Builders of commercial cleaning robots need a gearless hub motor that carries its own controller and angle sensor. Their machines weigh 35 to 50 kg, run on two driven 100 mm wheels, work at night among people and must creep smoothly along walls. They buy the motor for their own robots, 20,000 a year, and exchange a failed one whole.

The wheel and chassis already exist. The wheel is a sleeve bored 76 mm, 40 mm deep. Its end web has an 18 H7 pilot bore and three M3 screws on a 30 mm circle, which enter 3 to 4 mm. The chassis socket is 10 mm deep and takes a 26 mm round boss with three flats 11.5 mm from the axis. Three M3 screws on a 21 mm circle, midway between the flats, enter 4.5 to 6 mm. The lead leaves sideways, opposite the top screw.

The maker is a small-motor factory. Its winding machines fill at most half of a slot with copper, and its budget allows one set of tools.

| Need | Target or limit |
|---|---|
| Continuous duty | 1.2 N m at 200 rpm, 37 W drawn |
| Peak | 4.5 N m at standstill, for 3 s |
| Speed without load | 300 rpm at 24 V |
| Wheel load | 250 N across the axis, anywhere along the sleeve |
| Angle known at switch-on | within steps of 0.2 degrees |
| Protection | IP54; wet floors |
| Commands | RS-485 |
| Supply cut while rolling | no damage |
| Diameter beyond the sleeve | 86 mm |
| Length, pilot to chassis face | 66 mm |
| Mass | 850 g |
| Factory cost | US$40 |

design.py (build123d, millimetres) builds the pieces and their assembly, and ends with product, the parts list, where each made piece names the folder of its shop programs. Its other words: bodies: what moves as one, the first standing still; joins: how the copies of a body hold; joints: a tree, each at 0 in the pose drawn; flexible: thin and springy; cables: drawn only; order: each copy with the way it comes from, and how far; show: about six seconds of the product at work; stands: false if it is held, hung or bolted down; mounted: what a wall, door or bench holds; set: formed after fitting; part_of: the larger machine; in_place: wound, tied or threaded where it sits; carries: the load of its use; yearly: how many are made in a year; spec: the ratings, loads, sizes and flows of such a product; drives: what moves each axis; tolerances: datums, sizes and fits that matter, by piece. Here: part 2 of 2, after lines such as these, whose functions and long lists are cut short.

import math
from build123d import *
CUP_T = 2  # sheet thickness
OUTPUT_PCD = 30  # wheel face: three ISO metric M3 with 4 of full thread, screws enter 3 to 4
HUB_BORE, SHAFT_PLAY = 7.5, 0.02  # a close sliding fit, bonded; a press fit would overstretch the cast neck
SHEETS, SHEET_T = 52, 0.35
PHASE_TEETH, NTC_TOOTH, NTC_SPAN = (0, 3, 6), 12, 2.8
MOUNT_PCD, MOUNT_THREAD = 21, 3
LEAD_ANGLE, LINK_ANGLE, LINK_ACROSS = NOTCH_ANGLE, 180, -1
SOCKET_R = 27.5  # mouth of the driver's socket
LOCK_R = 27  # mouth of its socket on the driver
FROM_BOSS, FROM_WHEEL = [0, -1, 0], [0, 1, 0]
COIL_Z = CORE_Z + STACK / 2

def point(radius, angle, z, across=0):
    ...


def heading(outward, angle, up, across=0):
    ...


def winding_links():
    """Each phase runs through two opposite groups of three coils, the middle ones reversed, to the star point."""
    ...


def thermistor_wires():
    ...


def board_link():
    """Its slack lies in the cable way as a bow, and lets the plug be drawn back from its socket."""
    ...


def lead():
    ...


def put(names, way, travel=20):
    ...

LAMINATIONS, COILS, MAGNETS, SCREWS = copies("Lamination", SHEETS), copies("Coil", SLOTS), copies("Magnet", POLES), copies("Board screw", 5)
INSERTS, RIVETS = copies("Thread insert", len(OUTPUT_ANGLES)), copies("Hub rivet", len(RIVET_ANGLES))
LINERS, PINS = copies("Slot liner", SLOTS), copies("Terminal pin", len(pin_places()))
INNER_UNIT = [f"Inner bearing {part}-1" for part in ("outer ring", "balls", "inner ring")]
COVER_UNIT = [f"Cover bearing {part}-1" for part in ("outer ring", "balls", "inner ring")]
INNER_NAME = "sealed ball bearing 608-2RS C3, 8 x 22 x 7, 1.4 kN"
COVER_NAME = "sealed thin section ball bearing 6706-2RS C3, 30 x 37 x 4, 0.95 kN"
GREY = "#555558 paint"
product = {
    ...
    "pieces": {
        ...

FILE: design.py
        "Base": {"folder": "base", "material": "aluminium A380", "finish": GREY},
        "Lamination": {"folder": "lamination", "material": "electrical steel M270-35A", "finish": "steel"},
        "Slot liner": {"folder": "slot_liner", "material": "PET", "finish": "white plastic", "flexible": True},
        "Slot insulator": {"folder": "slot_insulator", "material": "PA6-GF30", "finish": "#e6dfc4 plastic"},
        "Terminal insulator": {"folder": "terminal_insulator", "material": "PA6-GF30", "finish": "#e6dfc4 plastic"},
        "Coil": {"folder": "coil", "material": "copper", "finish": "copper", "flexible": True},
        "Cable seal": {"folder": "cable_seal", "material": "rubber NBR", "finish": "#4c4c4e rubber"},
        "Thermal pad": {"folder": "thermal_pad", "material": "silicone", "finish": "#7fa6c9 rubber"},
        "Driver board": {"folder": "driver_board", "material": "FR4", "finish": "green plastic"},
        "Encoder board": {"folder": "encoder_board", "material": "FR4", "finish": "green plastic"},
        "Magnet": {"bought": "arc magnet NdFeB N45H, R35.6 x 2.3 x 20, 16 degrees, magnetised radially, north and south in turn", "material": "neodymium", "finish": "nickel", "grams": 3.3},
        "Encoder magnet": {"bought": "disc magnet NdFeB N35H 6 x 2.5, magnetised across", "material": "neodymium", "finish": "nickel", "grams": 0.5},
        "Inner bearing outer ring": {"bought": INNER_NAME, "material": "bearing steel", "finish": "ground steel", "grams": 6.5},
        "Inner bearing balls": {"bought": INNER_NAME, "material": "bearing steel", "finish": "chrome", "grams": 2.2},
        "Inner bearing inner ring": {"bought": INNER_NAME, "material": "bearing steel", "finish": "ground steel", "grams": 3.2},
        "Cover bearing outer ring": {"bought": COVER_NAME, "material": "bearing steel", "finish": "ground steel", "grams": 4},
        "Cover bearing balls": {"bought": COVER_NAME, "material": "bearing steel", "finish": "chrome", "grams": 0.6},
        "Cover bearing inner ring": {"bought": COVER_NAME, "material": "bearing steel", "finish": "ground steel", "grams": 3.3},
        "Wave washer": {"bought": "wave spring washer 20.4 x 16.8 x 0.3, 30 N", "material": "spring steel", "finish": "bright steel", "grams": 0.25, "flexible": True},
        "Circlip": {"bought": "shaft circlip DIN 471 8 x 0.8, groove 7.6 x 0.9", "material": "spring steel", "finish": "blackened spring steel", "grams": 0.235, "flexible": True},
        "Hub rivet": {"bought": "steel semi-tubular rivet 2.5 x 5, as set", "material": "zinc steel", "finish": "#66666a paint", "grams": 0.217, "set": True},
        "Terminal pin": {"bought": "barbed solder pin 1 x 6.2 with collar, tinned brass, 10 A", "material": "brass C260", "finish": "tin", "grams": 0.04},
        "Board screw": {"bought": "ISO7045 M2x4 A2", "material": "stainless steel 304"},  # non-magnetic, for two stand beside the encoder
        "Thermistor": {"bought": "NTC bead thermistor 10k B3950 with leads", "material": "epoxy", "finish": "black plastic", "grams": 0.02},
        "Encoder socket": {"bought": "JST SH socket BM04B-SRSS-TB, top entry, 1 A", "material": "PA6", "finish": "#eee8d5 plastic", "grams": 0.1},
        "Driver socket": {"bought": "JST SH socket SM04B-SRSS-TB, side entry, 1 A", "material": "PA6", "finish": "#eee8d5 plastic", "grams": 0.1},
        "Link plug": {"bought": "JST SH plug SHR-04V-S with crimp contacts, 1 A", "material": "PA6", "finish": "white plastic", "grams": 0.1},
        "Lead socket": {"bought": "Pico-Lock 2.0 socket 205338-0004, side entry, 6.5 A continuous", "material": "PA6", "finish": "black plastic", "grams": 0.3},
        "Lead inner plug": {"bought": "Pico-Lock 2.0 plug 205341-0204 with crimp contacts, 6.5 A continuous", "material": "PA6", "finish": "black plastic", "grams": 0.2},
        "Lead tie": {"bought": "nylon cable tie, 2.5 wide, closed on a bundle of 3.2", "material": "PA6", "finish": "black plastic", "grams": 0.1},
        "Lead plug": {"bought": "Micro-Fit 3.0 plug 43025-0400 with crimp contacts, 8.5 A", "material": "PA6", "finish": "black plastic", "grams": 1},
    },
    "bodies": {
        "stator": ["Base-1"],
        "drum": ["Rotor cup-1", *INSERTS, "Hub-1", *RIVETS, "Stub shaft-1", "Circlip-1", "Encoder magnet-1", "Magnet spacer-1", *MAGNETS, "Cover-1",
                 *INNER_UNIT[1:], *COVER_UNIT[:2]],
    },
    "joins": [
        *[[sheet, below, "glue"] for below, sheet in zip(LAMINATIONS, LAMINATIONS[1:])],  # the sheets' bonding varnish, baked
        *[[sheet, "Base-1", "glue"] for sheet in LAMINATIONS],
        *[[liner, LAMINATIONS[SHEETS // 2], "glue"] for liner in LINERS],  # liners, insulators and coils: the winding's varnish
        ["Slot insulator-1", LAMINATIONS[0], "glue"],
        ["Terminal insulator-1", LAMINATIONS[-1], "glue"],
        *[[coil, "Terminal insulator-1", "glue"] for coil in COILS],
        *[["Thermistor-1", coil, "glue"] for coil in COILS[NTC_TOOTH - 1:NTC_TOOTH + 1]],
        *[[pin, "Terminal insulator-1", "press"] for pin in PINS],
        *[[pin, "Driver board-1", "solder"] for pin in PINS],
        *[[screw, "Base-1", "glue"] for screw in SCREWS],  # weak thread locker
        ["Encoder socket-1", "Encoder board-1", "solder"],
        ["Driver socket-1", "Driver board-1", "solder"],
        ["Lead socket-1", "Driver board-1", "solder"],
        ["Link plug-1", "Encoder socket-1", "press"],  # the grip of the contacts and of the housing's lock
        ["Link plug-2", "Driver socket-1", "press"],
        ["Lead inner plug-1", "Lead socket-1", "press"],
        ["Cable seal-1", "Base-1", "press"],
        ["Cable seal-1", "Base-1", "glue"],  # sealant, also round each core
        ["Cover bearing outer ring-1", "Cover-1", "press"],
        ["Cover bearing outer ring-1", "Cover-1", "glue"],  # retaining compound, for the aluminium lets go when warm
        ["Inner bearing inner ring-1", "Stub shaft-1", "press"],
        ["Stub shaft-1", "Hub-1", "glue"],  # retaining compound
        ["Hub-1", "Rotor cup-1", "press"],
        *[[rivet, "Hub-1", "stake"] for rivet in RIVETS],
        ["Cover-1", "Rotor cup-1", "press"],
        *[[insert, "Rotor cup-1", "press"] for insert in INSERTS],
        *[[piece, "Rotor cup-1", "glue"] for piece in ("Hub-1", "Cover-1", *INSERTS)],  # retaining compound, which also seals
        ["Encoder magnet-1", "Stub shaft-1", "glue"],
        ["Magnet spacer-1", "Rotor cup-1", "glue"],
        *[[magnet, "Rotor cup-1", "glue"] for magnet in MAGNETS],
    ],
    "tolerances": {  # the stub shaft's bond alone keeps the encoder's magnet in step with the drum; its play runs from 0.004 to 0.036
        "Hub": {"features": [{"at": [HUB_BORE / 2, 0, CUP_T], "size": "JS8"}]},
        "Stub shaft": {"features": [{"at": [(HUB_BORE - SHAFT_PLAY) / 2, 0, CUP_T], "size": "js6"}]},
    },
    # No stop and no brake: the drum turns endlessly, and freely without power
    "joints": [{"name": "drum", "type": "hinge", "on": "stator", "moves": "drum", "at": point(0, 0, COIL_Z), "axis": FROM_WHEEL}],
    "drives": [{"joint": "drum", "by": ["Coil-1", "Magnet-1"], "rated": 1.2, "peak": 4.5, "speed": 1800, "brake": False}],
    # Rail +24V: from the host's fused supply, which also cuts it for a stop; 7.5 to 28 V; lead cores of 0.5 mm2;
    #   1.6 A rated, 6.5 A at a warm stall, 8.5 A peak; three 50 V hybrid capacitors and three ceramics take the bridges' ripple
    # Braking: above 30 V, as when the supply is cut or the drum is driven, a comparator in the controller shuts the three low switches,
    #   and the winding takes the energy; 25 kg at 1.5 m/s warm it by 0.7 K
    # Rail +3V3: from the driver's step-down converter, 0.1 A; controller, bus transceiver, current amplifiers, encoder
    # Winding: three 60 V MOSFET half bridges on the driver, 8.5 A peak, by three terminal pins
    # Overload: the controller works out each phase's heat from its own shunt and the thermistor, cuts a stall after 5 s, and trips at 120 C
    # Encoder: the controller's I2C port, by the board link; thermistor: an analogue input, by two terminal pins
    # Commands and disable: RS-485 transceiver, by cores A and B of the lead
    "cables": [*lead(), *board_link(), *winding_links(), *thermistor_wires()],
    "order": [
        {"group": "wound core", "steps": [
            {"put": LAMINATIONS[:1]},
            *[put(sheet, FROM_BOSS, 2) for sheet in LAMINATIONS[1:]],
            put(LINERS, FROM_BOSS),
            put("Slot insulator-1", FROM_WHEEL),
            put("Terminal insulator-1", FROM_BOSS),
            put(PINS, FROM_BOSS, 5),
            *[{"put": [coil], "in_place": "wound"} for coil in COILS],
            put("Thermistor-1", FROM_BOSS, 5)]},  # its leads and the phases' ends are wrapped and soldered on the pins
        {"group": "encoder", "steps": [{"put": ["Encoder board-1"]}, put("Encoder socket-1", FROM_BOSS, 5), put("Link plug-1", FROM_BOSS, 10)]},
        {"group": "driver", "steps": [{"put": ["Driver board-1"]}, put(["Driver socket-1", "Lead socket-1"], FROM_BOSS, 5)]},
        {"group": "rotor", "steps": [
            {"put": ["Hub-1"]},
            put("Stub shaft-1", FROM_BOSS),
            put("Rotor cup-1", FROM_WHEEL, 50),
            put(RIVETS, FROM_WHEEL, 10),
            put(INSERTS, FROM_BOSS, 45),
            put(INNER_UNIT, FROM_BOSS, 40),
            put("Circlip-1", FROM_BOSS, 30),
            put("Encoder magnet-1", FROM_BOSS, 30),
            put("Magnet spacer-1", FROM_BOSS, 45),
            put(MAGNETS, FROM_BOSS, 40)]},
        {"group": "cover", "steps": [{"put": ["Cover-1"]}, put(COVER_UNIT, FROM_WHEEL, 10)]},
        {"put": ["Base-1"]},
        put("@wound core", FROM_WHEEL, 30),
        put("@encoder", FROM_WHEEL, 30),
        put(SCREWS[:2], FROM_WHEEL, 30),
        put("Thermal pad-1", FROM_BOSS, 30),
        put("@driver", FROM_BOSS, 30),  # over the five pins, which are then soldered from above
        put(SCREWS[2:], FROM_BOSS, 30),
        # Link and lead come as finished, tested harnesses; each plug goes out through its window and straight on into its socket
        {"put": ["Link plug-2"], "path": [heading(-SOCKET_R, LINK_ANGLE, 0), heading(0, 0, 30)]},
        {"put": ["Lead inner plug-1"], "path": [heading(-LOCK_R, LEAD_ANGLE, 0), heading(0, 0, 30)]},
        put("Lead tie-1", FROM_BOSS),  # tie and seal are already on the lead, and are drawn in with it
        put("Cable seal-1", FROM_BOSS),
        put("Wave washer-1", FROM_WHEEL),
        put("@rotor", FROM_WHEEL, 50),  # on a guided fixture, for the magnets pull it in
        # The driver is programmed and tried while it lies open; the cover shuts the motor for life, and later firmware goes in by RS-485
        put("@cover", FROM_BOSS, 30),
        put("Lead plug-1", [1, 0, 0]),  # on the lead, and passed through the cover
    ],
    "show": [
        {"move": {"drum": 90}, "seconds": 0.8},
        {"move": {"drum": 1170}, "seconds": 2.4, "steady": True},
        {"move": {"drum": 1260}, "seconds": 0.6},
        {"move": {"drum": 0}, "seconds": 2.4},
    ],
    "carries": [{"on": ["Rotor cup-1"], "newtons": 250, "way": [0, 0, 1]}],  # half of a 50 kg cleaner, an estimate
    "stands": False,
    "mounted": ["Base-1"],
    "spec": {
        "grams": 730, "volts": 24, "watts": 37, "ip": 54,
        "mates": [["Base-1", f"PCD {MOUNT_PCD}"], ["Rotor cup-1", f"PCD {OUTPUT_PCD}"]],
        "loads": [{"joint": "drum", "newton_metres": 4.5}],
    },
}
